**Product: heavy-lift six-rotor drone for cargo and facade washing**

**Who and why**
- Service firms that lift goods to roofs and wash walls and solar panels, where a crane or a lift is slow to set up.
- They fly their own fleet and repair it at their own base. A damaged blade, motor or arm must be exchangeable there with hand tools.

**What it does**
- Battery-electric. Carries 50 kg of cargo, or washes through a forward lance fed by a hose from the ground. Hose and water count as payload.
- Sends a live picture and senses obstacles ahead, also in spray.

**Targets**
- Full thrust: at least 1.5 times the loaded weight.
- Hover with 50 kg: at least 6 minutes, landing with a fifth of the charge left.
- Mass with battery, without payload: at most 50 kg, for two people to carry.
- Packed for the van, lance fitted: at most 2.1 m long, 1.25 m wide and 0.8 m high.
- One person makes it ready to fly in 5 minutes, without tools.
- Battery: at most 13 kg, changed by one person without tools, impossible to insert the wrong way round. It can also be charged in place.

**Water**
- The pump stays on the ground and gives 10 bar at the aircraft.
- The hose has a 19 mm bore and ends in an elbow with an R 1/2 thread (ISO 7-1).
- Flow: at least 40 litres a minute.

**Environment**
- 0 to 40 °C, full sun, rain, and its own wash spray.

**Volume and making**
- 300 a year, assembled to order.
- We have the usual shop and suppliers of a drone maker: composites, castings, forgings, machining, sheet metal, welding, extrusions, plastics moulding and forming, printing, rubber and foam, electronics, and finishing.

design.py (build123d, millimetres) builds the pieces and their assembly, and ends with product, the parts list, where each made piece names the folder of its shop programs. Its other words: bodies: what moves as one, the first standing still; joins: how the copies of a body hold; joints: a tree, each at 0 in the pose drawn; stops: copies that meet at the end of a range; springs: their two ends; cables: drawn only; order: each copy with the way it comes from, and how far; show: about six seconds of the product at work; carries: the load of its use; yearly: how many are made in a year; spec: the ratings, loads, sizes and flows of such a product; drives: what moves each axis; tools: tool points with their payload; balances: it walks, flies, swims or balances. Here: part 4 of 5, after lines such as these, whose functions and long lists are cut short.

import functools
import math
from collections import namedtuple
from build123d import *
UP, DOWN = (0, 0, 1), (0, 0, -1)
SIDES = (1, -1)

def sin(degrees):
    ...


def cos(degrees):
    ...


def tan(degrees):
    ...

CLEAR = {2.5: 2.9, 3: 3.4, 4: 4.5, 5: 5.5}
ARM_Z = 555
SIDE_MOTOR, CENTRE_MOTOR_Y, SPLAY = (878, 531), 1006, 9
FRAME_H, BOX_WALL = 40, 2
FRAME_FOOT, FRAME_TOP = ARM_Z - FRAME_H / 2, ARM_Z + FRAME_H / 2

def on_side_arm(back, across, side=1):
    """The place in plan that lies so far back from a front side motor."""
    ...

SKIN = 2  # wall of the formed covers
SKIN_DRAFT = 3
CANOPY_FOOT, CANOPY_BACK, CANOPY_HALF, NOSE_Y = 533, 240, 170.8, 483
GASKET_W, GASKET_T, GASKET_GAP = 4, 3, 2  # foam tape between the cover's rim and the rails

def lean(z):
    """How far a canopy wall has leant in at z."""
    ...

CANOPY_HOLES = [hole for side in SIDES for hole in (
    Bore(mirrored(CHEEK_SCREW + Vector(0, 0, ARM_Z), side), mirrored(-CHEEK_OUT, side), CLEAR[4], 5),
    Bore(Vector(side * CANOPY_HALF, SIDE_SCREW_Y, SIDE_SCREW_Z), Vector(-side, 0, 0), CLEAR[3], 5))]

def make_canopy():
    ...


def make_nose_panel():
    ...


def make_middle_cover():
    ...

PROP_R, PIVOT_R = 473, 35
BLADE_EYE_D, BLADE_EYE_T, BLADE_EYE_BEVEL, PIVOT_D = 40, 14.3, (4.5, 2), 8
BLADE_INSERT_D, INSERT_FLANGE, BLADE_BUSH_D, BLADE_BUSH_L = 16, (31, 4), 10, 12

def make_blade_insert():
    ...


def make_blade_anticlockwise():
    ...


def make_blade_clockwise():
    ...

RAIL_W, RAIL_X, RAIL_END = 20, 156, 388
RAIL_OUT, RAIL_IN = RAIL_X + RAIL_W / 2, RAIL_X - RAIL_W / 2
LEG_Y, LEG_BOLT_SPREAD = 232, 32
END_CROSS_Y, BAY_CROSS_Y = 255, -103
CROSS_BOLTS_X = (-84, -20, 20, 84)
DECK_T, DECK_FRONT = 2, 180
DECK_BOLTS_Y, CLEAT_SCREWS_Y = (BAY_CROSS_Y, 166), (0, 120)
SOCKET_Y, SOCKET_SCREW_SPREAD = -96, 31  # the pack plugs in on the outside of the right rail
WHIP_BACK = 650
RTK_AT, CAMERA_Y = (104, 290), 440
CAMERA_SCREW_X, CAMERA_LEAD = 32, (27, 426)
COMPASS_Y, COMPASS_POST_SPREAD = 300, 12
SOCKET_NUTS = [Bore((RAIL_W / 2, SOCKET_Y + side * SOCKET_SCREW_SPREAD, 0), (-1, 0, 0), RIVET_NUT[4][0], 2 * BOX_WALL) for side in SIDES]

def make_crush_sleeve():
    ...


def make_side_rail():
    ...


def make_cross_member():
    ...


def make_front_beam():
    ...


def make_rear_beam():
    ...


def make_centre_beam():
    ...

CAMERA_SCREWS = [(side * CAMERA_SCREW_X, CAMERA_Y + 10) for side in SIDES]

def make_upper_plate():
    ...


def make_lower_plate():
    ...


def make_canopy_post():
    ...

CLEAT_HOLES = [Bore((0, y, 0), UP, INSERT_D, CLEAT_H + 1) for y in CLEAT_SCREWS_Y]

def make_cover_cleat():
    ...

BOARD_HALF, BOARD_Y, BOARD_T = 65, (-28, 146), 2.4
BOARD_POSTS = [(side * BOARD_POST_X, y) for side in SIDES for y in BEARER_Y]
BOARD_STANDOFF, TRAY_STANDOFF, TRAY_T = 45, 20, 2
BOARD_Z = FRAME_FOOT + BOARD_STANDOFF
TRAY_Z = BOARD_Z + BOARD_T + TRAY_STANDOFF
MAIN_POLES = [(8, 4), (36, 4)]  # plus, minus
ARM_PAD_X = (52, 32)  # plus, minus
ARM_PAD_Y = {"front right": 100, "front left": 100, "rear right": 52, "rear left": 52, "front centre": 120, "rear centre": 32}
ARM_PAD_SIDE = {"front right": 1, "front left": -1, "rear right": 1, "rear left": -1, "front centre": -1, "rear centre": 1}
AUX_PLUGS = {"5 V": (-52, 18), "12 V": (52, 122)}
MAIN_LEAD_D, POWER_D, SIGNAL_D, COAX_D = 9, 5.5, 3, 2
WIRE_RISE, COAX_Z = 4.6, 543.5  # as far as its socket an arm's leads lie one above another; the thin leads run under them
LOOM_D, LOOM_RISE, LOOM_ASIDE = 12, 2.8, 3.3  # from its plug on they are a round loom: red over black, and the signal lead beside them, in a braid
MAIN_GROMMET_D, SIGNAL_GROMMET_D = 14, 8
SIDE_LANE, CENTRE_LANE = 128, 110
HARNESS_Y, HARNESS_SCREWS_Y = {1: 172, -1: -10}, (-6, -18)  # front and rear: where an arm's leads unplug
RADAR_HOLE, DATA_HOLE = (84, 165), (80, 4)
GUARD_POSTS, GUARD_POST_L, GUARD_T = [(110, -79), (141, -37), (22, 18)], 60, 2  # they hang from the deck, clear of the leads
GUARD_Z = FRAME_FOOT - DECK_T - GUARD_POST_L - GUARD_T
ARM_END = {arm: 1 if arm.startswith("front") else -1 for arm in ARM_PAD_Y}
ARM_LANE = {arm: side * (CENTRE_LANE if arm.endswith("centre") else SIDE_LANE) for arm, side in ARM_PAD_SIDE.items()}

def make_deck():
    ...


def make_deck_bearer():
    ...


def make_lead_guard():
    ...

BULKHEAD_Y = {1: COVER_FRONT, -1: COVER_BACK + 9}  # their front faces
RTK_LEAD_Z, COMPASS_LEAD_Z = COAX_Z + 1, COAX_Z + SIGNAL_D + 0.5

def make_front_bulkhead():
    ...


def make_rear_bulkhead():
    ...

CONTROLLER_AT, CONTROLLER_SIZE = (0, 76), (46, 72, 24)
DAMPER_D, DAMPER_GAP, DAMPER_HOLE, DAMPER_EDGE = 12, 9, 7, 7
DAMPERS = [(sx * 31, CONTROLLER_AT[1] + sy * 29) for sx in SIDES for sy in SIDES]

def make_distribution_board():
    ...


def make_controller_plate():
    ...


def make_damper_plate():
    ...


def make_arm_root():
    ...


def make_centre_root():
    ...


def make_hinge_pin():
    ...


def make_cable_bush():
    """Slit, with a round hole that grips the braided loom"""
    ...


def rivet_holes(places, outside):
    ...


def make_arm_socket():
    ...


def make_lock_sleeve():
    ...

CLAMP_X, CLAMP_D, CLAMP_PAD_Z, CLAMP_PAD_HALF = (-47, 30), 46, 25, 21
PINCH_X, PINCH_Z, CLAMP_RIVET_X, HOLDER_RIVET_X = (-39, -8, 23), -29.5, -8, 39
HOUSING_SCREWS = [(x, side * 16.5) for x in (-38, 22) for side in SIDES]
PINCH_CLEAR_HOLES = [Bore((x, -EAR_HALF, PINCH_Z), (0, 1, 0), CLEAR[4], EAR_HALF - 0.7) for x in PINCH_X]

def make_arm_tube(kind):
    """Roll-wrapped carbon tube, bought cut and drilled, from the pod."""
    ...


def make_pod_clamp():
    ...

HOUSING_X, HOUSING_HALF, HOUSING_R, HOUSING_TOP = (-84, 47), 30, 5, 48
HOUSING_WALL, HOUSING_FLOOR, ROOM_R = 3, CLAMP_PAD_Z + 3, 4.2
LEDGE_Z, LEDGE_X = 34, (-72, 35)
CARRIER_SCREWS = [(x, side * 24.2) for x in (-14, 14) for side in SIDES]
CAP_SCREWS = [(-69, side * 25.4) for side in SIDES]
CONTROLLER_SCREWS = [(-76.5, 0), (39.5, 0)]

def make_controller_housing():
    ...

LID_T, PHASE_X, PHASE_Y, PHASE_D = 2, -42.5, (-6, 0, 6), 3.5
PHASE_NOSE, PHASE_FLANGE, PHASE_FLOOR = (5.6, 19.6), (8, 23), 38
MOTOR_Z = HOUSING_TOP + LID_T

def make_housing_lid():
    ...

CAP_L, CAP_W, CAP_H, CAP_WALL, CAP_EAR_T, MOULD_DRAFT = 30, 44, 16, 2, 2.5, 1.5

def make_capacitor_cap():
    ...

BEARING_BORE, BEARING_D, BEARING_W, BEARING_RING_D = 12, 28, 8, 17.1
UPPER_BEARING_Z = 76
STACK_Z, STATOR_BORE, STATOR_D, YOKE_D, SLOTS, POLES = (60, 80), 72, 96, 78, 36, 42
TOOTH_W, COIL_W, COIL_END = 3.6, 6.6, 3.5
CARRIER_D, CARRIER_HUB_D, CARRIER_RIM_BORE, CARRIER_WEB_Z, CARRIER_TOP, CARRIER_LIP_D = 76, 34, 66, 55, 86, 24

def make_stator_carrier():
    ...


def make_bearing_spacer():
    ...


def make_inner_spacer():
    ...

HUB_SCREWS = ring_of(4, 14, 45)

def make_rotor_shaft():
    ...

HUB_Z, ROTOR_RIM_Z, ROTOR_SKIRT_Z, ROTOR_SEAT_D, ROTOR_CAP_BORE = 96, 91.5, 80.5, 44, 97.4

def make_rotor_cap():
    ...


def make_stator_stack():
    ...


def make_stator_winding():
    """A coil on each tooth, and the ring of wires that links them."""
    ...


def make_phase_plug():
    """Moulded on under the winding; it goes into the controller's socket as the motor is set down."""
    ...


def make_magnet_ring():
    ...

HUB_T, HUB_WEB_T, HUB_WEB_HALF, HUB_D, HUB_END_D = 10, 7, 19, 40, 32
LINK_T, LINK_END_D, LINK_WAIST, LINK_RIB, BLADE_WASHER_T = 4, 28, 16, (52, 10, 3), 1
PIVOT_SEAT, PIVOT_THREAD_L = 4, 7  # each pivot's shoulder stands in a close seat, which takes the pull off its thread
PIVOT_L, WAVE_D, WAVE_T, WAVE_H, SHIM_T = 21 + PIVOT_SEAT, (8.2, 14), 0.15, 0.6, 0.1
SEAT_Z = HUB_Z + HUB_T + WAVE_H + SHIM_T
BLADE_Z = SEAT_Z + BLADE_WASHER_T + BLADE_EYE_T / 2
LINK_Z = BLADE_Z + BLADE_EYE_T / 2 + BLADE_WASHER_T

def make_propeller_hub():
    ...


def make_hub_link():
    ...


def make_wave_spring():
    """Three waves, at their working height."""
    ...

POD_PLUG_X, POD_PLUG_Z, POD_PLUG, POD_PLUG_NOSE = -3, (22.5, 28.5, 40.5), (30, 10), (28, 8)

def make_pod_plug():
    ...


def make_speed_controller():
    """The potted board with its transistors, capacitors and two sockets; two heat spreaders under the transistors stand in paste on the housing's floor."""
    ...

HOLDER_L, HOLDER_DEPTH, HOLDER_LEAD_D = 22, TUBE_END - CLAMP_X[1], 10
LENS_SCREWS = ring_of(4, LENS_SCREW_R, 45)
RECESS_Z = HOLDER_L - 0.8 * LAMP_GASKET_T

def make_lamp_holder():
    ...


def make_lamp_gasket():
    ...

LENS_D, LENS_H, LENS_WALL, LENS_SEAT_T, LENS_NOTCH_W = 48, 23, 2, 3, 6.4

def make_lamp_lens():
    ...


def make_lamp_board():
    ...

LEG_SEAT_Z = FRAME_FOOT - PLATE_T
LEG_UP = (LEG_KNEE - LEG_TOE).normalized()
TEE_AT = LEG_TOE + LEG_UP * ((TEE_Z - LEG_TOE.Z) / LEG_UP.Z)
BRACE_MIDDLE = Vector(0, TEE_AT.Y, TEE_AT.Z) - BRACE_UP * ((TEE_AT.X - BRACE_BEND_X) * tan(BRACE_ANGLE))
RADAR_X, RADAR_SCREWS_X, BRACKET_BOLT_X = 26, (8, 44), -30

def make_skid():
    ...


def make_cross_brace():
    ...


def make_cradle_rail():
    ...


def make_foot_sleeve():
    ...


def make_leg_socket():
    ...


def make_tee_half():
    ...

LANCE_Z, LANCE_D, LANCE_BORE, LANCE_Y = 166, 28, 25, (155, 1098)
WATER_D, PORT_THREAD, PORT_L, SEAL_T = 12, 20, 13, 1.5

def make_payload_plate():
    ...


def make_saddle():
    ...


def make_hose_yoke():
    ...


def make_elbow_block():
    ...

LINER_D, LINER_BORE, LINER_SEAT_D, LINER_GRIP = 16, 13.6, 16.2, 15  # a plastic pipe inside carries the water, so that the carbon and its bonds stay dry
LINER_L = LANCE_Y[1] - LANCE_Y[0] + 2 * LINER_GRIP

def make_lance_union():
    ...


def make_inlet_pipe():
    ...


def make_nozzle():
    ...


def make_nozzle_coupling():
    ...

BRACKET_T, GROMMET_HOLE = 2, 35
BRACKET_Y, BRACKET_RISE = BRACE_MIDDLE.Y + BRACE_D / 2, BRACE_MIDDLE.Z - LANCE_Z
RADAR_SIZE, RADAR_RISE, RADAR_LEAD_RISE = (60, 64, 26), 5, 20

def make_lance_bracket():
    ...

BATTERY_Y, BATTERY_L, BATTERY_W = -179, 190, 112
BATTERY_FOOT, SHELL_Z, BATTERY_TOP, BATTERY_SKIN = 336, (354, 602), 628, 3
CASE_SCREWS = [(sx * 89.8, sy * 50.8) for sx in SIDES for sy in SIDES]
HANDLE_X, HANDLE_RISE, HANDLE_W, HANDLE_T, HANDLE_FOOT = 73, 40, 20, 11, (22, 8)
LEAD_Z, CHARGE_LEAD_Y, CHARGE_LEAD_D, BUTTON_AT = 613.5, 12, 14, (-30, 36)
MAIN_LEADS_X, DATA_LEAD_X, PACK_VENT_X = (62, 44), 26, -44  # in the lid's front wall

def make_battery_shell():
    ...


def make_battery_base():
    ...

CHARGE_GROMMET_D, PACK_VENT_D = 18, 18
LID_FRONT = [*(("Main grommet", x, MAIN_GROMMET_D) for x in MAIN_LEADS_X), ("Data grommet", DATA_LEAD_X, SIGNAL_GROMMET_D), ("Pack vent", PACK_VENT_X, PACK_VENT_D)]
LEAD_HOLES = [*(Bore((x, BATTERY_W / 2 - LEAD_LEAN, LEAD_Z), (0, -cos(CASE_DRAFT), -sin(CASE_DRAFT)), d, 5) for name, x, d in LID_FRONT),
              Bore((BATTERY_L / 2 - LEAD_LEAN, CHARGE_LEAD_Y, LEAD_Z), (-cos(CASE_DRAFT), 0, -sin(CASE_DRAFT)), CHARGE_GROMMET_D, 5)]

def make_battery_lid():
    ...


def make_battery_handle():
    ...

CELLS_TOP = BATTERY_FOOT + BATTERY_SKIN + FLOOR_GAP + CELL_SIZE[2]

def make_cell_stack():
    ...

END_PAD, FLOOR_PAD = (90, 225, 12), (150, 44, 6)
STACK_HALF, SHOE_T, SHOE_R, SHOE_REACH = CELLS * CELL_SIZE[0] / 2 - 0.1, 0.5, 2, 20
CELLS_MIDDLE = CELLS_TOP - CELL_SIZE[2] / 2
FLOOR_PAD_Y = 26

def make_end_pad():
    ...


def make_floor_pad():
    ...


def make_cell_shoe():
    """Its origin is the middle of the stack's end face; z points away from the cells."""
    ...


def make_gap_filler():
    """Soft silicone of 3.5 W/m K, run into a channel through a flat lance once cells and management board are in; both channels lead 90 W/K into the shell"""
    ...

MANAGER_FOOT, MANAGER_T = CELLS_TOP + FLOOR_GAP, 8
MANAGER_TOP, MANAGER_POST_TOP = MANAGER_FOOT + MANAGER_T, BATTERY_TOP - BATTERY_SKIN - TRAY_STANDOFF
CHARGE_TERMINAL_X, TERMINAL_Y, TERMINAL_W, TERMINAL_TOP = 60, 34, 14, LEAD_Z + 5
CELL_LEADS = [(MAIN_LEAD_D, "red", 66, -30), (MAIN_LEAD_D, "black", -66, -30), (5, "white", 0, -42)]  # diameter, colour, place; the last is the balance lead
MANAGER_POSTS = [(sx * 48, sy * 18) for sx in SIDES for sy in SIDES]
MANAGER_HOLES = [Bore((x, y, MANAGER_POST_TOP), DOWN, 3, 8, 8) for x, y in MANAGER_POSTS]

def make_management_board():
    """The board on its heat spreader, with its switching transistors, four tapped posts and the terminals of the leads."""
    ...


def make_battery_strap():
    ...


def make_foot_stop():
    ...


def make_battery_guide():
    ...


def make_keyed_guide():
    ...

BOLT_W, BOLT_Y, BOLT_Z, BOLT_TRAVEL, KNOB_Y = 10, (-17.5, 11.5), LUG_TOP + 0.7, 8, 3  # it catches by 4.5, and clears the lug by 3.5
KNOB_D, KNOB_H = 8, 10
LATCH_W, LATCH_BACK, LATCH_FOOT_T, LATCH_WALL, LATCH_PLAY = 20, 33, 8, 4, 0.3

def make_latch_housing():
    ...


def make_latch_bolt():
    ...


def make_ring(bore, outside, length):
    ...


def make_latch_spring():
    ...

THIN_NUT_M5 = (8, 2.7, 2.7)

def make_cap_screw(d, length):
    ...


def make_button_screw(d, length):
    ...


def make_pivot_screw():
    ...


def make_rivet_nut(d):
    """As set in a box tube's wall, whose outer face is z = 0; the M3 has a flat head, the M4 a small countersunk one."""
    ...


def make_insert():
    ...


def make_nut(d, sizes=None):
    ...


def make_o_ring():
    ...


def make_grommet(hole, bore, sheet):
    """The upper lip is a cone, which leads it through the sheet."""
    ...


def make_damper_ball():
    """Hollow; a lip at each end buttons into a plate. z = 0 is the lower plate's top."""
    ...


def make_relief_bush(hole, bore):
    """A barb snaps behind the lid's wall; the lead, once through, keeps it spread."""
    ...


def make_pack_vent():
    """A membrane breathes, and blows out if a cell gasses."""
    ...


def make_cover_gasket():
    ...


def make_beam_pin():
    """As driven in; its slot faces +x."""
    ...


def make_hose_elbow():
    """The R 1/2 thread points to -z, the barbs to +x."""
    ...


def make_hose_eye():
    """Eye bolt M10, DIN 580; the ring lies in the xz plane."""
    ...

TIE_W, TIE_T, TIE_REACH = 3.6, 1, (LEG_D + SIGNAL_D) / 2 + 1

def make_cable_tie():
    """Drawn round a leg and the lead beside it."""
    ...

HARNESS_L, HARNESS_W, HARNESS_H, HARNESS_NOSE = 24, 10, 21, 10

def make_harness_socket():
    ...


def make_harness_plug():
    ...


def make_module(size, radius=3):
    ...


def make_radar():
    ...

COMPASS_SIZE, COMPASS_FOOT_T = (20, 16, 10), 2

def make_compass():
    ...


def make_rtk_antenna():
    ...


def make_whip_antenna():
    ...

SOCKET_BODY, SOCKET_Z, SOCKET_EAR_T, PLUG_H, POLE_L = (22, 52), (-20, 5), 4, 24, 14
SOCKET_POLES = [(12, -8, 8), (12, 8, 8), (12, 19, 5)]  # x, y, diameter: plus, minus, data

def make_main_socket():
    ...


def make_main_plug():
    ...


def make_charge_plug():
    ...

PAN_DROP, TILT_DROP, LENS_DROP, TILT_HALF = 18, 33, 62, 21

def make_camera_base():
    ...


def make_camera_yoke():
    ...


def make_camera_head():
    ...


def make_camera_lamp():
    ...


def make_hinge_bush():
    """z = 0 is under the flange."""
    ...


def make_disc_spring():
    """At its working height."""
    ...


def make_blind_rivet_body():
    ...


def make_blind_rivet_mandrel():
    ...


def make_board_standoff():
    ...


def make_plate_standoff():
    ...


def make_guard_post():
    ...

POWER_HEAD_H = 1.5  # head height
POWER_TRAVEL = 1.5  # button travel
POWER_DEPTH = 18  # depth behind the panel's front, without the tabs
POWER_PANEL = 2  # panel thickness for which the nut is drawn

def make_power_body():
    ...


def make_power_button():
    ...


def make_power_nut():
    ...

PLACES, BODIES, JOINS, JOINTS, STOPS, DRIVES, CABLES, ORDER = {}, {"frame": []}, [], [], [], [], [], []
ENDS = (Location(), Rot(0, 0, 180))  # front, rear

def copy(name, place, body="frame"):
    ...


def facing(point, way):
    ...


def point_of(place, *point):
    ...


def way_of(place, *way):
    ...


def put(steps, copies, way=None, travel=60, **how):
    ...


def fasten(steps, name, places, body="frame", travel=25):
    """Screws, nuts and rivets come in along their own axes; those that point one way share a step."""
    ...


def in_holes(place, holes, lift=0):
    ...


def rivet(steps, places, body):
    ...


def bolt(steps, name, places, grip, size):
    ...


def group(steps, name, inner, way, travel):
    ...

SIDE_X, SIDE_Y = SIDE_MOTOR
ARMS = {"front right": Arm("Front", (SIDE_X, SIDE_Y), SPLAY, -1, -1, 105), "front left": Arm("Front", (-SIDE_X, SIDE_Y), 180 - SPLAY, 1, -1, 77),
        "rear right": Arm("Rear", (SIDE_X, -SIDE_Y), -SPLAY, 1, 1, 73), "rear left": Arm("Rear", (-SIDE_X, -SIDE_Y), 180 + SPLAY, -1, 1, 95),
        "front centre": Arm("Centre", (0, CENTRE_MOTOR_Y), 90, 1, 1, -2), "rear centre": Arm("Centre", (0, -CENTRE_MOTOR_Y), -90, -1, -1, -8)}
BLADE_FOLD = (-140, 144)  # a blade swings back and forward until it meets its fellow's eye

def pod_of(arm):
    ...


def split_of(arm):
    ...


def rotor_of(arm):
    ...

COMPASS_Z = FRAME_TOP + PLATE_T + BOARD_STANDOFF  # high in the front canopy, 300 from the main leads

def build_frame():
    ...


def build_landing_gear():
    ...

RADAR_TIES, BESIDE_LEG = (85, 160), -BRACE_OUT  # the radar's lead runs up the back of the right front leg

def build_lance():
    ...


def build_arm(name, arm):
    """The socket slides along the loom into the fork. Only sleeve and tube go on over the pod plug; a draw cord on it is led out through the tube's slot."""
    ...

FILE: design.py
def build_pod(name, arm, tube):
    """The open housing goes on first; the pod plug is drawn up through it, and controller and motor plug on from above."""
    body, turning, pod, rotor = f"{name} arm", f"{name} rotor", pod_of(arm), rotor_of(arm)
    out, steps = way_of(pod, 1, 0, 0), []
    clamp = put(steps, copy("Pod clamp", pod, body))
    put(steps, copy("Controller housing", pod, body), UP, 20)
    fasten(steps, "Screw M4x10", [pod * Pos(x, y, HOUSING_FLOOR) for x, y in HOUSING_SCREWS], body, 35)
    group(ORDER, f"{name} pod", steps, out, 140)
    fasten(ORDER, "Cap screw M4x16", in_holes(pod, PINCH_CLEAR_HOLES), body)
    JOINS.append([clamp, tube, "clamp"])
    lamp, steps = pod * Location(Plane((CLAMP_X[1], 0, 0), x_dir=(0, 1, 0), z_dir=(1, 0, 0))), []
    holder = put(steps, copy("Lamp holder", lamp, body))
    JOINS.append([put(steps, copy("Lamp board", lamp * Pos(0, 0, RECESS_Z), body), out, 10), holder, "glue"])  # thermal adhesive, which also seals the lead's hole
    put(steps, copy("Lamp gasket", lamp * Pos(0, 0, RECESS_Z), body), out, 10)
    put(steps, copy("Lamp lens", lamp * Pos(0, 0, HOLDER_L), body), out, 15)
    fasten(steps, "Cap screw M2.5x8", [lamp * Pos(x, y, HOLDER_L + LENS_SEAT_T) for x, y in LENS_SCREWS], body, 30)
    group(ORDER, f"{name} lamp", steps, out, 30)
    rivet(ORDER, in_holes(pod, rivet_holes([CLAMP_RIVET_X, HOLDER_RIVET_X], CLAMP_D)), body)
    steps = []
    controller = put(steps, copy("Speed controller", pod * Pos(0, 0, LEDGE_Z), body))
    JOINS.append([put(steps, copy("Pod plug", pod * Pos(POD_PLUG_X, 0, 0), body), DOWN, 15), controller, "press"])  # latched, and pulled by hand
    group(ORDER, f"{name} controller", steps, UP, 30)
    fasten(ORDER, "Screw M3x6", [pod * Pos(x, y, LEDGE_Z + 1.6) for x, y in CONTROLLER_SCREWS], body)
    put(ORDER, copy("Housing lid", pod * Pos(0, 0, HOUSING_TOP), body), UP, 20)
    put(ORDER, copy("Capacitor cap", pod * Pos(CAP_SCREWS[0][0], 0, MOTOR_Z), body), UP, 20)
    fasten(ORDER, "Screw M3x10", [pod * Pos(x, y, MOTOR_Z + CAP_EAR_T) for x, y in CAP_SCREWS], body)
    steps, races = [], []
    carrier = put(steps, copy("Stator carrier", pod, body))
    for z in (UPPER_BEARING_Z, MOTOR_Z):
        races.append(put(steps, [copy("Bearing outer ring", pod * Pos(0, 0, z), body), copy("Bearing inner ring", rotor * Pos(0, 0, z), turning)], DOWN, 40))
        if z == UPPER_BEARING_Z:
            put(steps, [copy("Bearing spacer", pod * Pos(0, 0, MOTOR_Z + BEARING_W), body), copy("Inner spacer", rotor * Pos(0, 0, MOTOR_Z + BEARING_W), turning)], DOWN, 40)
    shaft = put(steps, copy("Rotor shaft", rotor, turning), UP, 45)  # pressed in while the lower inner ring stands on the anvil
    JOINS.extend(join for outer, inner in races for join in ([outer, carrier, "press"], [inner, shaft, "press"]))
    put(steps, copy("Large washer", rotor * Pos(0, 0, MOTOR_Z - WASHER_T), turning), DOWN, 10)
    fasten(steps, "Screw M5x10", [rotor * facing((0, 0, MOTOR_Z - WASHER_T), DOWN)], turning)  # it takes the thrust and no torque
    stack, winding, plug = put(steps, [copy("Stator stack", pod, body), copy("Stator winding", pod, body), copy("Phase plug", pod * Pos(PHASE_X, 0, 0), body)], UP, 70)
    group(ORDER, f"{name} motor", steps, UP, 30)
    fasten(ORDER, "Cap screw M4x14", [pod * Pos(x, y, CARRIER_WEB_Z) for x, y in CARRIER_SCREWS], body, 45)
    steps = []
    cap = put(steps, copy("Rotor cap", rotor, turning))
    magnets = put(steps, copy("Magnet ring", rotor, turning), DOWN, 15)
    group(ORDER, f"{name} bell", steps, UP, 55)
    JOINS.extend([[stack, carrier, "glue"], [magnets, cap, "glue"]])  # the stator is bonded in a jig, which clocks its plug to the carrier's holes
    put(ORDER, copy("Propeller hub", rotor * Pos(0, 0, HUB_Z), turning), UP, 15)
    fasten(ORDER, "Cap screw M4x16", [rotor * Pos(x, y, HUB_Z + HUB_WEB_T) for x, y in HUB_SCREWS], turning)
    JOINTS.append({"name": turning, "type": "hinge", "on": body, "moves": turning, "at": point_of(pod, 0, 0, MOTOR_Z), "axis": [0, 0, arm.sense]})
    DRIVES.append({"joint": turning, "by": [stack, magnets], "rated": 7, "peak": 11, "speed": 4000 * 6, "brake": False})  # capped by the speed controller at 4000 rpm, where the propeller takes the peak torque


def build_propeller(name, arm):
    turning, rotor = f"{name} rotor", rotor_of(arm)
    pivots = [rotor * Rot(0, 0, turn) * Pos(PIVOT_R, 0, 0) for turn in (0, 180)]
    for piece, z in (("Wave spring", HUB_Z + HUB_T), ("Shim", SEAT_Z - SHIM_T), ("Blade washer", SEAT_Z)):
        put(ORDER, [copy(piece, pivot * Pos(0, 0, z), turning) for pivot in pivots], UP, 10)
    hand = "Anticlockwise blade" if arm.sense > 0 else "Clockwise blade"
    blades = []
    for k, pivot in enumerate(pivots, 1):
        steps, body = [], f"{name} blade {k}"
        insert = put(steps, copy("Blade insert", pivot * Pos(0, 0, BLADE_Z), body))
        blade = put(steps, copy(hand, pivot * Pos(0, 0, BLADE_Z), body), UP, 30)
        blades.append(blade)
        JOINS.append([blade, insert, "overmould"])
        JOINS.append([put(steps, copy("Blade bush", pivot * Pos(0, 0, BLADE_Z - BLADE_BUSH_L / 2), body), UP, 15), insert, "press"])
        group(ORDER, body, steps, UP, 30)
    washers = put(ORDER, [copy("Blade washer", pivot * Pos(0, 0, LINK_Z - BLADE_WASHER_T), turning) for pivot in pivots], UP, 10)
    put(ORDER, copy("Hub link", rotor * Pos(0, 0, LINK_Z), turning), UP, 10)
    fasten(ORDER, "Pivot screw", [pivot * Pos(0, 0, HUB_Z + HUB_T - PIVOT_SEAT) for pivot in pivots], turning, 35)
    for k, (pivot, blade, washer) in enumerate(zip(pivots, blades, washers), 1):
        JOINTS.append({"name": f"{name} blade {k}", "type": "hinge", "on": turning, "moves": f"{name} blade {k}", "at": point_of(pivot, 0, 0, BLADE_Z), "axis": list(UP),
                       "range": sorted(arm.sense * angle for angle in BLADE_FOLD), "holds_by": [washer, blade]})


WASHER_T = 1
RECEIVER_AT, RECEIVER_SIZE = (0, 130), (60, 26, 14)
RTK_MODULE_AT, RTK_MODULE_SIZE = (0, 12), (56, 36, 14)
MODULE_Z = TRAY_Z + TRAY_T
CONTROLLER_Z = MODULE_Z + DAMPER_GAP + TRAY_T
MAIN_SOCKET = Pos(RAIL_OUT, SOCKET_Y, ARM_Z)
CHARGE_PLUG = facing((238, BATTERY_Y + CHARGE_LEAD_Y, 528), (sin(30), 0, -cos(30))) * Rot(0, 0, 90)
PAN_RANGE, TILT_RANGE = 160, (-90, 20)


def build_electronics():
    put(ORDER, copy("Main socket", MAIN_SOCKET), (1, 0, 0), 20)
    fasten(ORDER, "Screw M4x12", in_holes(Pos(RAIL_X, 0, ARM_Z), SOCKET_NUTS, SOCKET_EAR_T))
    put(ORDER, [copy("Board standoff", Pos(x, y, FRAME_FOOT)) for x, y in BOARD_POSTS], UP, 10)
    fasten(ORDER, "Screw M3x10", [facing((x, y, FRAME_FOOT - DECK_T - BOX_WALL), DOWN) for x, y in BOARD_POSTS], travel=30)
    put(ORDER, copy("Distribution board", Pos(0, 0, BOARD_Z)), UP, 20)
    fasten(ORDER, "Plate standoff", [Pos(x, y, BOARD_Z + BOARD_T) for x, y in BOARD_POSTS])
    steps = []
    tray = put(steps, copy("Controller plate", Pos(0, 0, TRAY_Z)))
    balls = put(steps, [copy("Damper ball", Pos(x, y, MODULE_Z)) for x, y in DAMPERS], UP, 10)
    float_plate = put(steps, copy("Damper plate", Pos(0, 0, CONTROLLER_Z - TRAY_T)), UP, 10)
    JOINS.extend([ball, plate, "snap"] for ball in balls for plate in (tray, float_plate))
    group(ORDER, "controller plate", steps, UP, 20)
    fasten(ORDER, "Screw M3x6", [Pos(x, y, MODULE_Z) for x, y in BOARD_POSTS])
    modules = put(ORDER, [copy(name, Pos(*at, z)) for name, at, z in (("Flight controller", CONTROLLER_AT, CONTROLLER_Z), ("Receiver", RECEIVER_AT, MODULE_Z), ("RTK module", RTK_MODULE_AT, MODULE_Z))], UP, 20)
    JOINS.extend([module, plate, "glue"] for module, plate in zip(modules, (float_plate, tray, tray)))  # adhesive pads
    for name, places in (("Deck grommet", MAIN_POLES), ("Signal grommet", (RADAR_HOLE, DATA_HOLE))):
        JOINS.extend([grommet, "Deck-1", "snap"] for grommet in put(ORDER, [copy(name, Pos(*at, FRAME_FOOT - DECK_T)) for at in places], DOWN, 10))
    put(ORDER, copy("Lead guard", Pos(0, 0, GUARD_Z)), DOWN, 30)  # once the main leads lie
    fasten(ORDER, "Screw M4x8", [facing((x, y, GUARD_Z), DOWN) for x, y in GUARD_POSTS])
    camera, steps = Pos(0, CAMERA_Y, LEG_SEAT_Z), []
    base, yoke, head = put(steps, [copy("Camera base", camera), copy("Camera yoke", camera, "camera yoke"), copy("Camera head", camera, "camera head")])
    lamps = put(steps, [copy("Camera lamp", camera * facing((side * 36, 17, -LENS_DROP), (0, 1, 0)), "camera head") for side in SIDES], (0, 1, 0), 10)
    JOINS.extend([lamp, head, "glue"] for lamp in lamps)
    group(ORDER, "camera", steps, DOWN, 30)
    fasten(ORDER, "Screw M3x8", [Pos(x, y, FRAME_FOOT) for x, y in CAMERA_SCREWS], travel=55)
    JOINTS.extend([{"name": "camera pan", "type": "hinge", "on": "frame", "moves": "camera yoke", "at": point_of(camera, 0, 0, -PAN_DROP), "axis": list(UP), "range": [-PAN_RANGE, PAN_RANGE]},
                   {"name": "camera tilt", "type": "hinge", "on": "camera yoke", "moves": "camera head", "at": point_of(camera, 0, 0, -TILT_DROP), "axis": [1, 0, 0], "range": list(TILT_RANGE)}])
    DRIVES.extend({"joint": joint, "by": by, "rated": 0.1, "peak": 0.2, "speed": 90, "brake": False} for joint, by in (("camera pan", [base, yoke]), ("camera tilt", [yoke, head])))


def build_covers():
    for end, name in zip(SIDES, ("Front bulkhead", "Rear bulkhead")):
        JOINS.append([put(ORDER, copy(name, Pos(0, BULKHEAD_Y[end], 0) * Rot(90, 0, 0)), UP, 50), "Deck-1", "glue"])
    for side, rail in zip(SIDES, ("Side rail-1", "Side rail-2")):
        gasket = copy("Cover gasket", Pos(side * (RAIL_OUT - GASKET_W / 2) - GASKET_W / 2, BULKHEAD_Y[-1], FRAME_TOP))
        JOINS.append([put(ORDER, gasket, UP, 10), rail, "glue"])  # self-adhesive
    steps = []
    cover = put(steps, copy("Middle cover", Location()))
    for side in SIDES:
        seat = Pos(side * RAIL_X, 0, FRAME_TOP)
        cleat = put(steps, copy("Cover cleat", seat), DOWN, 20)
        JOINS.append([cleat, cover, "glue"])
        JOINS.extend([insert, cleat, "press"] for insert in fasten(steps, "Cleat insert", in_holes(seat, CLEAT_HOLES), travel=12))  # knurled, and pressed in hot
    group(ORDER, "middle cover", steps, UP, 90)
    fasten(ORDER, "Cap screw M4x50", [facing((side * RAIL_X, y, FRAME_FOOT - DECK_T), DOWN) for side in SIDES for y in CLEAT_SCREWS_Y], travel=55)
    inward = Vector(0, -cos(SKIN_DRAFT), -sin(SKIN_DRAFT))
    for end, name in zip(ENDS, ("front", "rear")):
        steps = []
        canopy = put(steps, copy("Canopy", end))
        panel = end * Location(Plane((0, NOSE_Y - lean(ARM_Z) - SKIN, ARM_Z), x_dir=(1, 0, 0), z_dir=inward))
        JOINS.append([put(steps, copy("Nose panel", panel), DOWN, 90), canopy, "glue"])
        group(ORDER, f"{name} canopy", steps, UP, 130)
        for hole in CANOPY_HOLES:
            fasten(ORDER, "Screw M4x12" if hole.d == CLEAR[4] else "Screw M3x10", in_holes(end, [hole], 0.1 - lean(hole.at.Z)))


LATCH = Pos(0, BAY_CROSS_Y, 0)
LATCH_SPRING = LATCH * facing((0, BOLT_Y[1], BOLT_Z + BOLT_W / 2), (0, 1, 0))


def build_battery():
    steps = []
    housing = put(steps, copy("Latch housing", LATCH))
    put(steps, copy("Latch spring", LATCH_SPRING), (0, -1, 0), 45)
    slide = LATCH * Pos(0, 0, BOLT_Z + BOLT_W / 2)
    latch = put(steps, copy("Latch bolt", slide, "latch bolt"), (0, -1, 0), 30)
    knob = put(steps, copy("Latch knob", slide * Pos(0, KNOB_Y, BOLT_W / 2), "latch bolt"), UP, 15)
    screw, = fasten(steps, "Cap screw M4x16", [slide * Pos(0, KNOB_Y, BOLT_W / 2 + KNOB_H)], "latch bolt")
    group(ORDER, "latch", steps, UP, 20)
    feet = [LATCH * Pos(x, 0, FRAME_TOP + LATCH_FOOT_T) for x in CROSS_BOLTS_X[1:3]]
    fasten(ORDER, "Large washer", feet)
    bolt(ORDER, "Bolt M5x60", [foot * Pos(0, 0, WASHER_T) for foot in feet], WASHER_T + LATCH_FOOT_T + FRAME_H + DECK_T, 5)
    JOINTS.append({"name": "battery latch", "type": "slide", "on": "frame", "moves": "latch bolt", "at": point_of(slide, 0, 0, 0), "axis": [0, 1, 0], "range": [0, BOLT_TRAVEL]})
    STOPS.extend({"joint": "battery latch", "at": at, "between": [knob, housing]} for at in (0, BOLT_TRAVEL))
    pack, steps, top = Pos(0, BATTERY_Y, 0), [], []
    base = put(steps, copy("Battery base", pack))
    JOINS.extend([pad, base, "glue"] for pad in put(steps, [copy("Floor pad", pack * Pos(0, side * FLOOR_PAD_Y, BATTERY_FOOT + BATTERY_SKIN)) for side in SIDES], UP, 20))
    shell, clad = put(steps, copy("Battery shell", pack), UP, 20), []
    cells = put(clad, copy("Cell stack", pack))
    for turn in ENDS:
        end = pack * turn * Location(Plane((STACK_HALF, 0, CELLS_MIDDLE), x_dir=(0, 1, 0), z_dir=(1, 0, 0)))
        shoe = put(clad, copy("Cell shoe", end), way_of(end, 0, 0, 1), 30)
        pad = put(clad, copy("End pad", end * Pos(0, 0, SHOE_T)), way_of(end, 0, 0, 1), 10)
        JOINS.extend([[shoe, cells, "glue"], [pad, shoe, "glue"]])  # self-adhesive
    group(steps, "cells", clad, UP, 280)
    fasten(steps, "Cap screw M3x12", [pack * facing((x, y, SHELL_Z[0] - BATTERY_SKIN), DOWN) for x, y in CASE_SCREWS], travel=35)
    lid = put(top, copy("Battery lid", pack))
    put(top, copy("Battery handle", pack * Pos(0, 0, BATTERY_TOP)), UP, 20)
    fasten(top, "Large washer", [pack * facing((side * HANDLE_X, 0, BATTERY_TOP - BATTERY_SKIN), DOWN) for side in SIDES])
    bolt(top, "Bolt M5x20", [pack * Pos(side * HANDLE_X, 0, BATTERY_TOP + HANDLE_FOOT[1]) for side in SIDES], HANDLE_FOOT[1] + BATTERY_SKIN + WASHER_T, 5)
    for name, place in zip([*(name for name, x, d in LID_FRONT), "Charge grommet"], in_holes(pack, LEAD_HOLES, -BATTERY_SKIN)):
        JOINS.append([put(top, copy(name, place), way_of(place, 0, 0, 1), 10), lid, "snap"])
    button = pack * Pos(*BUTTON_AT, BATTERY_TOP)
    put(top, [copy("Power switch", button), copy("Power button", button, "power button")], UP, 30)
    put(top, copy("Power switch nut", button * Pos(0, 0, POWER_PANEL - BATTERY_SKIN)), DOWN, 25)
    JOINTS.append({"name": "power button", "type": "slide", "on": "frame", "moves": "power button", "at": point_of(button, 0, 0, POWER_HEAD_H), "axis": list(DOWN), "range": [0, POWER_TRAVEL]})
    manager = []
    board = put(manager, copy("Management board", pack))
    fasten(manager, "Plate standoff", in_holes(pack, MANAGER_HOLES))
    JOINS.append([put(manager, copy("Floor pad", pack * Pos(0, 0, MANAGER_FOOT - FLOOR_PAD[2])), DOWN, 15), board, "glue"])
    group(steps, "management board", manager, UP, 50)
    for turn in ENDS:
        filler = put(steps, copy("Gap filler", pack * turn), in_place="poured")
        JOINS.extend([filler, held, "glue"] for held in (shell, cells))
    group(steps, "battery lid", top, UP, 40)
    fasten(steps, "Screw M3x8", [pack * Pos(x, y, BATTERY_TOP) for x, y in MANAGER_POSTS])
    fasten(steps, "Cap screw M3x12", [pack * Pos(x, y, SHELL_Z[1] + BATTERY_SKIN) for x, y in CASE_SCREWS], travel=45)
    ORDER.append({"group": "battery", "steps": steps})
    put(ORDER, "@battery", UP, 340, aside={part: [0, BOLT_TRAVEL, 0] for part in (latch, knob, screw)})
    JOINS.append([put(ORDER, copy("Main plug", MAIN_SOCKET), UP, 30), "Main socket-1", "press"])  # sprung contacts and a latch, pulled by hand
    put(ORDER, copy("Charge plug", CHARGE_PLUG, "charge plug"), way_of(CHARGE_PLUG, 0, 0, 1), 20)
    JOINTS.append({"name": "charge lead", "type": "ball", "on": "frame", "moves": "charge plug", "at": point_of(CHARGE_PLUG, 0, 0, 0), "axis": way_of(CHARGE_PLUG, 0, 0, 1), "range": [-10, 10], "slack": True})


build_frame()
build_landing_gear()
build_lance()
for arm_name, arm_data in ARMS.items():
    build_arm(arm_name, arm_data)
build_electronics()
build_covers()
build_battery()
for arm_name, arm_data in ARMS.items():
    build_propeller(arm_name, arm_data)


# ================================================================ wiring
# From its plug to its pod, the leads of an arm are twisted in one braided sleeve, 12 across; they are drawn without twist and braid
def cable(d, colour, corners, radius=None):
    """A cable through corners, each a point or (body, point), bent round them."""
    radius = radius or 3.2 * d
    corners = [(c[0], Vector(c[1])) if isinstance(c[0], str) else ("frame", Vector(c)) for c in corners]
    ways = [(b - a).normalized() for (_, a), (_, b) in zip(corners, corners[1:])]
    through = [(*corners[0], ways[0])]
    for (body, corner), before, after in zip(corners[1:], ways, ways[1:]):
        reach = radius * tan(before.get_angle(after) / 2)
        through += [(body, corner - before * reach, before), (body, corner + after * reach, after)] if reach > 0.1 else [(body, corner, before)]
    through.append((*corners[-1], ways[-1]))
    CABLES.append({"d": d, "finish": f"{colour} rubber", "through": [[body, [round(v, 2) for v in point], [round(v, 4) for v in way]] for body, point, way in through]})


COAX_LANE, TURN_X, MODULE_LEAD_Z, SIGNAL_Z = 119, 42, MODULE_Z + 8, CONTROLLER_Z + 6
SLACK_X, SLACK_WAVES, SLACK_SWING = (112, 448), 7, 15  # an arm's leads snake in its tube: 40 of slack, of which the fold draws 30
SIGNAL_Y = {"front right": 82, "front left": 82, "rear right": 70, "rear left": 70, "front centre": 76, "rear centre": 76}


def along_frame(name, z):
    """The corners from an arm's lane beside the boards to its beam."""
    side, end, lane = ARM_PAD_SIDE[name], ARM_END[name], ARM_LANE[name]
    if ARMS[name].kind == "Centre":
        return [(lane, end * 290, z), (0, end * 290, z)]
    mouth = SIDE_Y - (SIDE_X - TURN_X) * tan(SPLAY)
    return [(lane, end * 345, z), (side * TURN_X, end * 345, z), (side * TURN_X, end * mouth, z)]


def slack_corners():
    start, end = SLACK_X
    step = (end - start) / SLACK_WAVES
    return [(start, 0), *((start + (k + 0.5) * step, (-1) ** k * SLACK_SWING) for k in range(SLACK_WAVES)), (end, 0)]


def moved_left(corners, by):
    """A level run of corners, moved sideways."""
    ways = [(b - a).normalized() for a, b in zip(corners, corners[1:])]
    return [corner + Vector(-a.Y - b.Y, a.X + b.X) * (by / (1 + a.dot(b))) for corner, a, b in zip(corners, ways[:1] + ways, ways + ways[-1:])]


def wire_arm(name, arm):
    body, pod, split, side = f"{name} arm", pod_of(arm), split_of(arm), ARM_PAD_SIDE[name]
    for d, colour, level, pad_x, exit_x in ((POWER_D, "red", 1, ARM_PAD_X[0], -14), (SIGNAL_D, "black", 0, None, -6), (POWER_D, "black", -1, ARM_PAD_X[1], 2)):
        z, rise, lane, end = ARM_Z + level * WIRE_RISE, level * LOOM_RISE, ARM_LANE[name], ARM_END[name]
        if pad_x:
            start = [(side * pad_x, ARM_PAD_Y[name], BOARD_Z), (side * pad_x, ARM_PAD_Y[name], z), (lane, ARM_PAD_Y[name], z)]
        else:
            start = [(side * CONTROLLER_SIZE[0] / 2, SIGNAL_Y[name], SIGNAL_Z), (lane, SIGNAL_Y[name], SIGNAL_Z), (lane, SIGNAL_Y[name], z)]
        cable(d, colour, [*start, (lane, HARNESS_Y[end] - end * HARNESS_L, z)], 3.2 * POWER_D)
        fixed = [(lane, HARNESS_Y[end] + end * HARNESS_L, ARM_Z + rise), *along_frame(name, ARM_Z + rise), point_of(split, -30, 0, rise)]
        folding = [*(point_of(split, x, y, rise) for x, y in [(30, 0), *slack_corners()]), point_of(pod, exit_x, 0, rise)]
        run = moved_left([Vector(corner) for corner in fixed + folding], 0 if level else LOOM_ASIDE)
        run.append(Vector(run[-1].X, run[-1].Y, ARM_Z + POD_PLUG_Z[0]))
        cable(d, colour, [("frame" if k < len(fixed) else body, corner) for k, corner in enumerate(run)], 3.2 * POWER_D)
    for y in PHASE_Y:
        cable(PHASE_D, "black", [(body, point_of(pod, PHASE_X, y, z)) for z in (PHASE_FLOOR, STACK_Z[0] - COIL_END - 1.5)])
    cable(2.5, "black", [(body, point_of(pod, *point)) for point in ((8, 0, POD_PLUG_Z[0]), (8, 0, 0), (CLAMP_X[1] + RECESS_Z, 0, 0))])

def wire_frame():
    lane = COAX_LANE
    poles = [point_of(MAIN_SOCKET, x, y, 0)[:2] for x, y, d in SOCKET_POLES]
    foot, top = ARM_Z + SOCKET_Z[0], ARM_Z + SOCKET_Z[1] + PLUG_H
    for d, x, turn, pole in zip((MAIN_LEAD_D, MAIN_LEAD_D, SIGNAL_D), (*MAIN_LEADS_X, DATA_LEAD_X), (-86, -73, -63), poles):
        cable(d, "black", [(x, BATTERY_Y + TERMINAL_Y + TERMINAL_W / 2, LEAD_Z), (x, turn, LEAD_Z), (*pole, LEAD_Z), (*pole, top)], 3.2 * MAIN_LEAD_D)
    for pole, pad, colour in zip(poles, MAIN_POLES, ("red", "black")):
        cable(MAIN_LEAD_D, colour, [(*pole, foot), (*pole, foot - 55), (*pad, foot - 55), (*pad, BOARD_Z)])
    cable(SIGNAL_D, "black", [(*poles[2], foot), (*poles[2], foot - 39), (*DATA_HOLE, foot - 39), (*DATA_HOLE, SIGNAL_Z + 6), (DATA_HOLE[0], 46, SIGNAL_Z + 6), (CONTROLLER_SIZE[0] / 2, 46, SIGNAL_Z + 6)])
    plug, y = CHARGE_PLUG.position, BATTERY_Y + CHARGE_LEAD_Y
    cable(CHARGE_LEAD_D, "black", [(CHARGE_TERMINAL_X + TERMINAL_W / 2, y, LEAD_Z), (135, y, LEAD_Z), (plug.X - 62 * tan(30), y, plug.Z + 62), ("charge plug", tuple(plug))], 60)
    (x, y), z = (BUTTON_AT[0], BATTERY_Y + BUTTON_AT[1]), MANAGER_TOP + 12
    cable(COAX_D, "black", [(x, y, BATTERY_TOP - POWER_DEPTH), (x, y, z), (x - 36, y, z), (x - 36, BATTERY_Y, z), (x - 36, BATTERY_Y, MANAGER_TOP)])  # long enough to plug in with the lid lifted
    for d, colour, x, y in CELL_LEADS:
        cable(d, colour, [(x, BATTERY_Y + y, z) for z in (CELLS_TOP, LEAD_Z)])
    for side in SIDES:
        stud = on_side_arm(WHIP_BACK, 0, side)
        lead = along_frame("front right" if side > 0 else "front left", COAX_Z)
        cable(COAX_D, "black", [(*stud, COAX_Z), *reversed(lead), (side * SIDE_LANE, 220, COAX_Z), (side * lane, 195, COAX_Z),
                                (side * lane, RECEIVER_AT[1] + 4, COAX_Z), (side * lane, RECEIVER_AT[1] + 4, MODULE_LEAD_Z), (side * RECEIVER_SIZE[0] / 2, RECEIVER_AT[1] + 4, MODULE_LEAD_Z)])
        (x, y), z = RTK_AT, RTK_LEAD_Z
        cable(COAX_D, "black", [(side * x, side * y, FRAME_TOP - 5), (side * x, side * y, z), (side * x, RTK_MODULE_AT[1], z), (side * x, RTK_MODULE_AT[1], MODULE_LEAD_Z),
                                (side * RTK_MODULE_SIZE[0] / 2, RTK_MODULE_AT[1], MODULE_LEAD_Z)])
    x, y = CAMERA_LEAD
    cable(SIGNAL_D, "black", [(x, y, LEG_SEAT_Z), (x, y, COAX_Z), (x, 315, COAX_Z), (CENTRE_LANE, 315, COAX_Z), (CENTRE_LANE, RECEIVER_AT[1] - 4, COAX_Z),
                              (CENTRE_LANE, RECEIVER_AT[1] - 4, MODULE_LEAD_Z), (RECEIVER_SIZE[0] / 2, RECEIVER_AT[1] - 4, MODULE_LEAD_Z)])
    high, low, over = COMPASS_Z + COMPASS_SIZE[2] / 2, COMPASS_LEAD_Z, SIGNAL_Z + 7
    cable(SIGNAL_D, "black", [(COMPASS_SIZE[0] / 2, COMPASS_Y, high), (57, COMPASS_Y, high), (57, COMPASS_Y, low), (CENTRE_LANE, COMPASS_Y, low), (CENTRE_LANE, 142, low),
                              (CENTRE_LANE, 142, over), (60, 108, over), (CONTROLLER_SIZE[0] / 2, 108, over)])
    high, beside = BRACE_MIDDLE.Z + RADAR_LEAD_RISE, BESIDE_LEG * TIE_REACH
    leg = [tuple(TEE_AT + LEG_UP * up + beside) for up in (RADAR_TIES[0] - 35, RADAR_TIES[1] + 20)]
    cable(SIGNAL_D, "black", [(RADAR_X, BRACKET_Y + BRACKET_T, high), (RADAR_X, BRACE_MIDDLE.Y - 16, high), (150, BRACE_MIDDLE.Y - 16, high), *leg, (RAIL_X - 6, LEG_Y - 22, 420), (RAIL_X - 12, LEG_Y - 22, 508), (*RADAR_HOLE, 508),
                              (*RADAR_HOLE, SIGNAL_Z), (RADAR_HOLE[0], 104, SIGNAL_Z), (CONTROLLER_SIZE[0] / 2, 104, SIGNAL_Z)])
    top = BOARD_Z + BOARD_T
    x, y = AUX_PLUGS["5 V"]
    cable(SIGNAL_D, "black", [(x, y, top), (x, y, SIGNAL_Z + 6), (x, 46, SIGNAL_Z + 6), (-CONTROLLER_SIZE[0] / 2, 46, SIGNAL_Z + 6)])
    x, y = AUX_PLUGS["12 V"]
    cable(COAX_D, "black", [(x, y, top), (x, y, MODULE_LEAD_Z - 4), (RECEIVER_SIZE[0] / 2, y, MODULE_LEAD_Z - 4)])
    loop = CONTROLLER_Z + CONTROLLER_SIZE[2] - 6  # these two hang in loops, and leave the dampers free
    for at, size, end in ((RECEIVER_AT, RECEIVER_SIZE, 1), (RTK_MODULE_AT, RTK_MODULE_SIZE, -1)):
        cable(SIGNAL_D, "black", [(0, CONTROLLER_AT[1] + end * CONTROLLER_SIZE[1] / 2, loop), (*at, loop), (*at, MODULE_Z + size[2])])


for arm_name, arm_data in ARMS.items():
    wire_arm(arm_name, arm_data)
wire_frame()

if __name__ == "__main__":
    canopy = make_canopy()
    nose_panel = make_nose_panel()
    middle_cover = make_middle_cover()
    cover_cleat = make_cover_cleat()
    side_rail = make_side_rail()
    cross_member = make_cross_member()
    upper_plate = make_upper_plate()
    lower_plate = make_lower_plate()
    deck = make_deck()
    controller_plate = make_controller_plate()
    canopy_post = make_canopy_post()
    rear_beam = make_rear_beam()
    centre_beam = make_centre_beam()
    front_beam = make_front_beam()
    arm_root = make_arm_root()
    arm_socket = make_arm_socket()
    lock_sleeve = make_lock_sleeve()
    pod_clamp = make_pod_clamp()
    controller_housing = make_controller_housing()
    housing_lid = make_housing_lid()
    stator_carrier = make_stator_carrier()
    rotor_cap = make_rotor_cap()
    lamp_holder = make_lamp_holder()
    capacitor_cap = make_capacitor_cap()
    bearing_spacer = make_bearing_spacer()
    rotor_shaft = make_rotor_shaft()
    propeller_hub = make_propeller_hub()
    hub_link = make_hub_link()
    anticlockwise_blade = make_blade_anticlockwise()
    clockwise_blade = make_blade_clockwise()
    lamp_lens = make_lamp_lens()
    lamp_board = make_lamp_board()
    distribution_board = make_distribution_board()
    skid = make_skid()
    cross_brace = make_cross_brace()
    cradle_rail = make_cradle_rail()
    crush_sleeve = make_crush_sleeve()
    cable_bush = make_cable_bush()
    end_pad = make_end_pad()
    cell_shoe = make_cell_shoe()
    deck_bearer = make_deck_bearer()
    damper_plate = make_damper_plate()
    lead_guard = make_lead_guard()
    hose_yoke = make_hose_yoke()
    blade_insert = make_blade_insert()
    lamp_gasket = make_lamp_gasket()
    leg_socket = make_leg_socket()
    payload_plate = make_payload_plate()
    saddle = make_saddle()
    lance_bracket = make_lance_bracket()
    foot_sleeve = make_foot_sleeve()
    tee_half = make_tee_half()
    elbow_block = make_elbow_block()
    lance_union = make_lance_union()
    inlet_pipe = make_inlet_pipe()
    nozzle_coupling = make_nozzle_coupling()
    nozzle = make_nozzle()
    battery_shell = make_battery_shell()
    battery_base = make_battery_base()
    battery_lid = make_battery_lid()
    battery_handle = make_battery_handle()
    battery_strap = make_battery_strap()
    battery_guide = make_battery_guide()
    latch_housing = make_latch_housing()
    latch_bolt = make_latch_bolt()
    latch_spring = make_latch_spring()
    centre_root = make_centre_root()
    inner_spacer = make_inner_spacer()
    keyed_guide = make_keyed_guide()
    foot_stop = make_foot_stop()
    floor_pad = make_floor_pad()
    front_bulkhead = make_front_bulkhead()
    rear_bulkhead = make_rear_bulkhead()
    screw_m3x6 = make_button_screw(3, 6)
    screw_m3x8 = make_button_screw(3, 8)
    screw_m3x10 = make_button_screw(3, 10)
    screw_m4x8 = make_button_screw(4, 8)
    screw_m4x10 = make_button_screw(4, 10)
    screw_m4x12 = make_button_screw(4, 12)
    screw_m5x10 = make_button_screw(5, 10)
    bolt_m4x25 = make_button_screw(4, 25)
    bolt_m4x30 = make_button_screw(4, 30)
    bolt_m4x40 = make_button_screw(4, 40)
    bolt_m5x20 = make_button_screw(5, 20)
    bolt_m5x40 = make_button_screw(5, 40)
    bolt_m5x50 = make_button_screw(5, 50)
    bolt_m5x55 = make_button_screw(5, 55)
    bolt_m5x60 = make_button_screw(5, 60)
    cap_screw_m2_5x8 = make_cap_screw(2.5, 8)
    cap_screw_m3x12 = make_cap_screw(3, 12)
    cap_screw_m4x14 = make_cap_screw(4, 14)
    cap_screw_m4x16 = make_cap_screw(4, 16)
    cap_screw_m4x50 = make_cap_screw(4, 50)
    locknut_m4 = make_nut(4)
    locknut_m5 = make_nut(5)
    antenna_nut = make_nut(8)
    thin_nut_m5 = make_nut(5, THIN_NUT_M5)
    thin_nut_m6 = make_nut(6)
    blind_rivet = make_blind_rivet_body()
    blind_rivet_mandrel = make_blind_rivet_mandrel()
    hinge_pin = make_hinge_pin()
    beam_pin = make_beam_pin()
    hinge_bush = make_hinge_bush()
    hinge_spring = make_disc_spring()
    sleeve_o_ring = make_o_ring()
    front_arm_tube = make_arm_tube("Front")
    rear_arm_tube = make_arm_tube("Rear")
    centre_arm_tube = make_arm_tube("Centre")
    lance_tube = make_ring(LANCE_BORE, LANCE_D, LANCE_Y[1] - LANCE_Y[0])
    lance_liner = make_ring(LINER_BORE, LINER_D, LINER_L)
    bearing_outer_ring = make_ring(BEARING_RING_D + 0.1, BEARING_D, BEARING_W)
    bearing_inner_ring = make_ring(BEARING_BORE, BEARING_RING_D, BEARING_W)
    large_washer = make_ring(5.3, 15, WASHER_T)
    wave_spring = make_wave_spring()
    shim = make_ring(*WAVE_D, SHIM_T)
    rivet_nut_m3 = make_rivet_nut(3)
    rivet_nut_m4 = make_rivet_nut(4)
    cleat_insert = make_insert()
    latch_knob = make_ring(4.3, KNOB_D, KNOB_H)
    stator_stack = make_stator_stack()
    stator_winding = make_stator_winding()
    phase_plug = make_phase_plug()
    magnet_ring = make_magnet_ring()
    speed_controller = make_speed_controller()
    pod_plug = make_pod_plug()
    blade_washer = make_ring(PIVOT_D + 0.2, LINK_END_D, BLADE_WASHER_T)
    blade_bush = make_ring(PIVOT_D + 0.05, BLADE_BUSH_D, BLADE_BUSH_L)
    pivot_screw = make_pivot_screw()
    sealing_ring = make_ring(PORT_THREAD + 0.2, 26, SEAL_T)
    hose_elbow = make_hose_elbow()
    hose_eye = make_hose_eye()
    lance_grommet = make_grommet(GROMMET_HOLE, LANCE_D, BRACKET_T)
    deck_grommet = make_grommet(MAIN_GROMMET_D, MAIN_LEAD_D, DECK_T)
    signal_grommet = make_grommet(SIGNAL_GROMMET_D, SIGNAL_D, DECK_T)
    main_grommet = make_relief_bush(MAIN_GROMMET_D, MAIN_LEAD_D)
    data_grommet = make_relief_bush(SIGNAL_GROMMET_D, SIGNAL_D)
    charge_grommet = make_relief_bush(CHARGE_GROMMET_D, CHARGE_LEAD_D)
    pack_vent = make_pack_vent()
    cover_gasket = make_cover_gasket()
    cable_tie = make_cable_tie()
    harness_socket = make_harness_socket()
    harness_plug = make_harness_plug()
    board_standoff = make_board_standoff()
    guard_post = make_guard_post()
    plate_standoff = make_plate_standoff()
    flight_controller = make_module(CONTROLLER_SIZE)
    receiver = make_module(RECEIVER_SIZE)
    rtk_module = make_module(RTK_MODULE_SIZE)
    compass = make_compass()
    rtk_antenna = make_rtk_antenna()
    whip_antenna = make_whip_antenna()
    radar = make_radar()
    camera_base = make_camera_base()
    camera_yoke = make_camera_yoke()
    camera_head = make_camera_head()
    camera_lamp = make_camera_lamp()
    main_socket = make_main_socket()
    main_plug = make_main_plug()
    charge_plug = make_charge_plug()
    damper_ball = make_damper_ball()
    cell_stack = make_cell_stack()
    gap_filler = make_gap_filler()
    management_board = make_management_board()
    power_switch = make_power_body()
    power_button = make_power_button()
    power_switch_nut = make_power_nut()
    assembly = Compound(children=[
        *[place * canopy for place in PLACES["Canopy"]],  # Canopy
        *[place * nose_panel for place in PLACES["Nose panel"]],  # Nose panel
        *[place * middle_cover for place in PLACES["Middle cover"]],  # Middle cover
        *[place * cover_cleat for place in PLACES["Cover cleat"]],  # Cover cleat
        *[place * side_rail for place in PLACES["Side rail"]],  # Side rail
        *[place * cross_member for place in PLACES["Cross member"]],  # Cross member
        *[place * upper_plate for place in PLACES["Upper plate"]],  # Upper plate
        *[place * lower_plate for place in PLACES["Lower plate"]],  # Lower plate
        *[place * deck for place in PLACES["Deck"]],  # Deck
        *[place * controller_plate for place in PLACES["Controller plate"]],  # Controller plate
        *[place * canopy_post for place in PLACES["Canopy post"]],  # Canopy post
        *[place * rear_beam for place in PLACES["Rear beam"]],  # Rear beam
        *[place * centre_beam for place in PLACES["Centre beam"]],  # Centre beam
        *[place * front_beam for place in PLACES["Front beam"]],  # Front beam
        *[place * arm_root for place in PLACES["Arm root"]],  # Arm root
        *[place * arm_socket for place in PLACES["Arm socket"]],  # Arm socket
        *[place * lock_sleeve for place in PLACES["Lock sleeve"]],  # Lock sleeve
        *[place * pod_clamp for place in PLACES["Pod clamp"]],  # Pod clamp
        *[place * controller_housing for place in PLACES["Controller housing"]],  # Controller housing
        *[place * housing_lid for place in PLACES["Housing lid"]],  # Housing lid
        *[place * stator_carrier for place in PLACES["Stator carrier"]],  # Stator carrier
        *[place * rotor_cap for place in PLACES["Rotor cap"]],  # Rotor cap
        *[place * lamp_holder for place in PLACES["Lamp holder"]],  # Lamp holder
        *[place * capacitor_cap for place in PLACES["Capacitor cap"]],  # Capacitor cap
        *[place * bearing_spacer for place in PLACES["Bearing spacer"]],  # Bearing spacer
        *[place * rotor_shaft for place in PLACES["Rotor shaft"]],  # Rotor shaft
        *[place * propeller_hub for place in PLACES["Propeller hub"]],  # Propeller hub
        *[place * hub_link for place in PLACES["Hub link"]],  # Hub link
        *[place * anticlockwise_blade for place in PLACES["Anticlockwise blade"]],  # Anticlockwise blade
        *[place * clockwise_blade for place in PLACES["Clockwise blade"]],  # Clockwise blade
        *[place * lamp_lens for place in PLACES["Lamp lens"]],  # Lamp lens
        *[place * lamp_board for place in PLACES["Lamp board"]],  # Lamp board
        *[place * distribution_board for place in PLACES["Distribution board"]],  # Distribution board
        *[place * skid for place in PLACES["Skid"]],  # Skid
        *[place * cross_brace for place in PLACES["Cross brace"]],  # Cross brace
        *[place * cradle_rail for place in PLACES["Cradle rail"]],  # Cradle rail
        *[place * crush_sleeve for place in PLACES["Crush sleeve"]],  # Crush sleeve
        *[place * cable_bush for place in PLACES["Cable bush"]],  # Cable bush
        *[place * end_pad for place in PLACES["End pad"]],  # End pad
        *[place * cell_shoe for place in PLACES["Cell shoe"]],  # Cell shoe
        *[place * deck_bearer for place in PLACES["Deck bearer"]],  # Deck bearer
        *[place * damper_plate for place in PLACES["Damper plate"]],  # Damper plate
        *[place * lead_guard for place in PLACES["Lead guard"]],  # Lead guard
        *[place * hose_yoke for place in PLACES["Hose yoke"]],  # Hose yoke
        *[place * blade_insert for place in PLACES["Blade insert"]],  # Blade insert
        *[place * lamp_gasket for place in PLACES["Lamp gasket"]],  # Lamp gasket
        *[place * leg_socket for place in PLACES["Leg socket"]],  # Leg socket
        *[place * payload_plate for place in PLACES["Payload plate"]],  # Payload plate
        *[place * saddle for place in PLACES["Saddle"]],  # Saddle
        *[place * lance_bracket for place in PLACES["Lance bracket"]],  # Lance bracket
        *[place * foot_sleeve for place in PLACES["Foot sleeve"]],  # Foot sleeve
        *[place * tee_half for place in PLACES["Tee half"]],  # Tee half
        *[place * elbow_block for place in PLACES["Elbow block"]],  # Elbow block
        *[place * lance_union for place in PLACES["Lance union"]],  # Lance union
        *[place * inlet_pipe for place in PLACES["Inlet pipe"]],  # Inlet pipe
        *[place * nozzle_coupling for place in PLACES["Nozzle coupling"]],  # Nozzle coupling
        *[place * nozzle for place in PLACES["Nozzle"]],  # Nozzle
        *[place * battery_shell for place in PLACES["Battery shell"]],  # Battery shell
        *[place * battery_base for place in PLACES["Battery base"]],  # Battery base
        *[place * battery_lid for place in PLACES["Battery lid"]],  # Battery lid
        *[place * battery_handle for place in PLACES["Battery handle"]],  # Battery handle
        *[place * battery_strap for place in PLACES["Battery strap"]],  # Battery strap
        *[place * battery_guide for place in PLACES["Battery guide"]],  # Battery guide
        *[place * latch_housing for place in PLACES["Latch housing"]],  # Latch housing
        *[place * latch_bolt for place in PLACES["Latch bolt"]],  # Latch bolt
        *[place * latch_spring for place in PLACES["Latch spring"]],  # Latch spring
        *[place * centre_root for place in PLACES["Centre root"]],  # Centre root
        *[place * inner_spacer for place in PLACES["Inner spacer"]],  # Inner spacer
        *[place * keyed_guide for place in PLACES["Keyed guide"]],  # Keyed guide
        *[place * foot_stop for place in PLACES["Foot stop"]],  # Foot stop
        *[place * floor_pad for place in PLACES["Floor pad"]],  # Floor pad
        *[place * front_bulkhead for place in PLACES["Front bulkhead"]],  # Front bulkhead
        *[place * rear_bulkhead for place in PLACES["Rear bulkhead"]],  # Rear bulkhead
        *[place * screw_m3x6 for place in PLACES["Screw M3x6"]],  # Screw M3x6
        *[place * screw_m3x8 for place in PLACES["Screw M3x8"]],  # Screw M3x8
        *[place * screw_m3x10 for place in PLACES["Screw M3x10"]],  # Screw M3x10
        *[place * screw_m4x8 for place in PLACES["Screw M4x8"]],  # Screw M4x8
        *[place * screw_m4x10 for place in PLACES["Screw M4x10"]],  # Screw M4x10
        *[place * screw_m4x12 for place in PLACES["Screw M4x12"]],  # Screw M4x12
        *[place * screw_m5x10 for place in PLACES["Screw M5x10"]],  # Screw M5x10
        *[place * bolt_m4x25 for place in PLACES["Bolt M4x25"]],  # Bolt M4x25
        *[place * bolt_m4x30 for place in PLACES["Bolt M4x30"]],  # Bolt M4x30
        *[place * bolt_m4x40 for place in PLACES["Bolt M4x40"]],  # Bolt M4x40
        *[place * bolt_m5x20 for place in PLACES["Bolt M5x20"]],  # Bolt M5x20
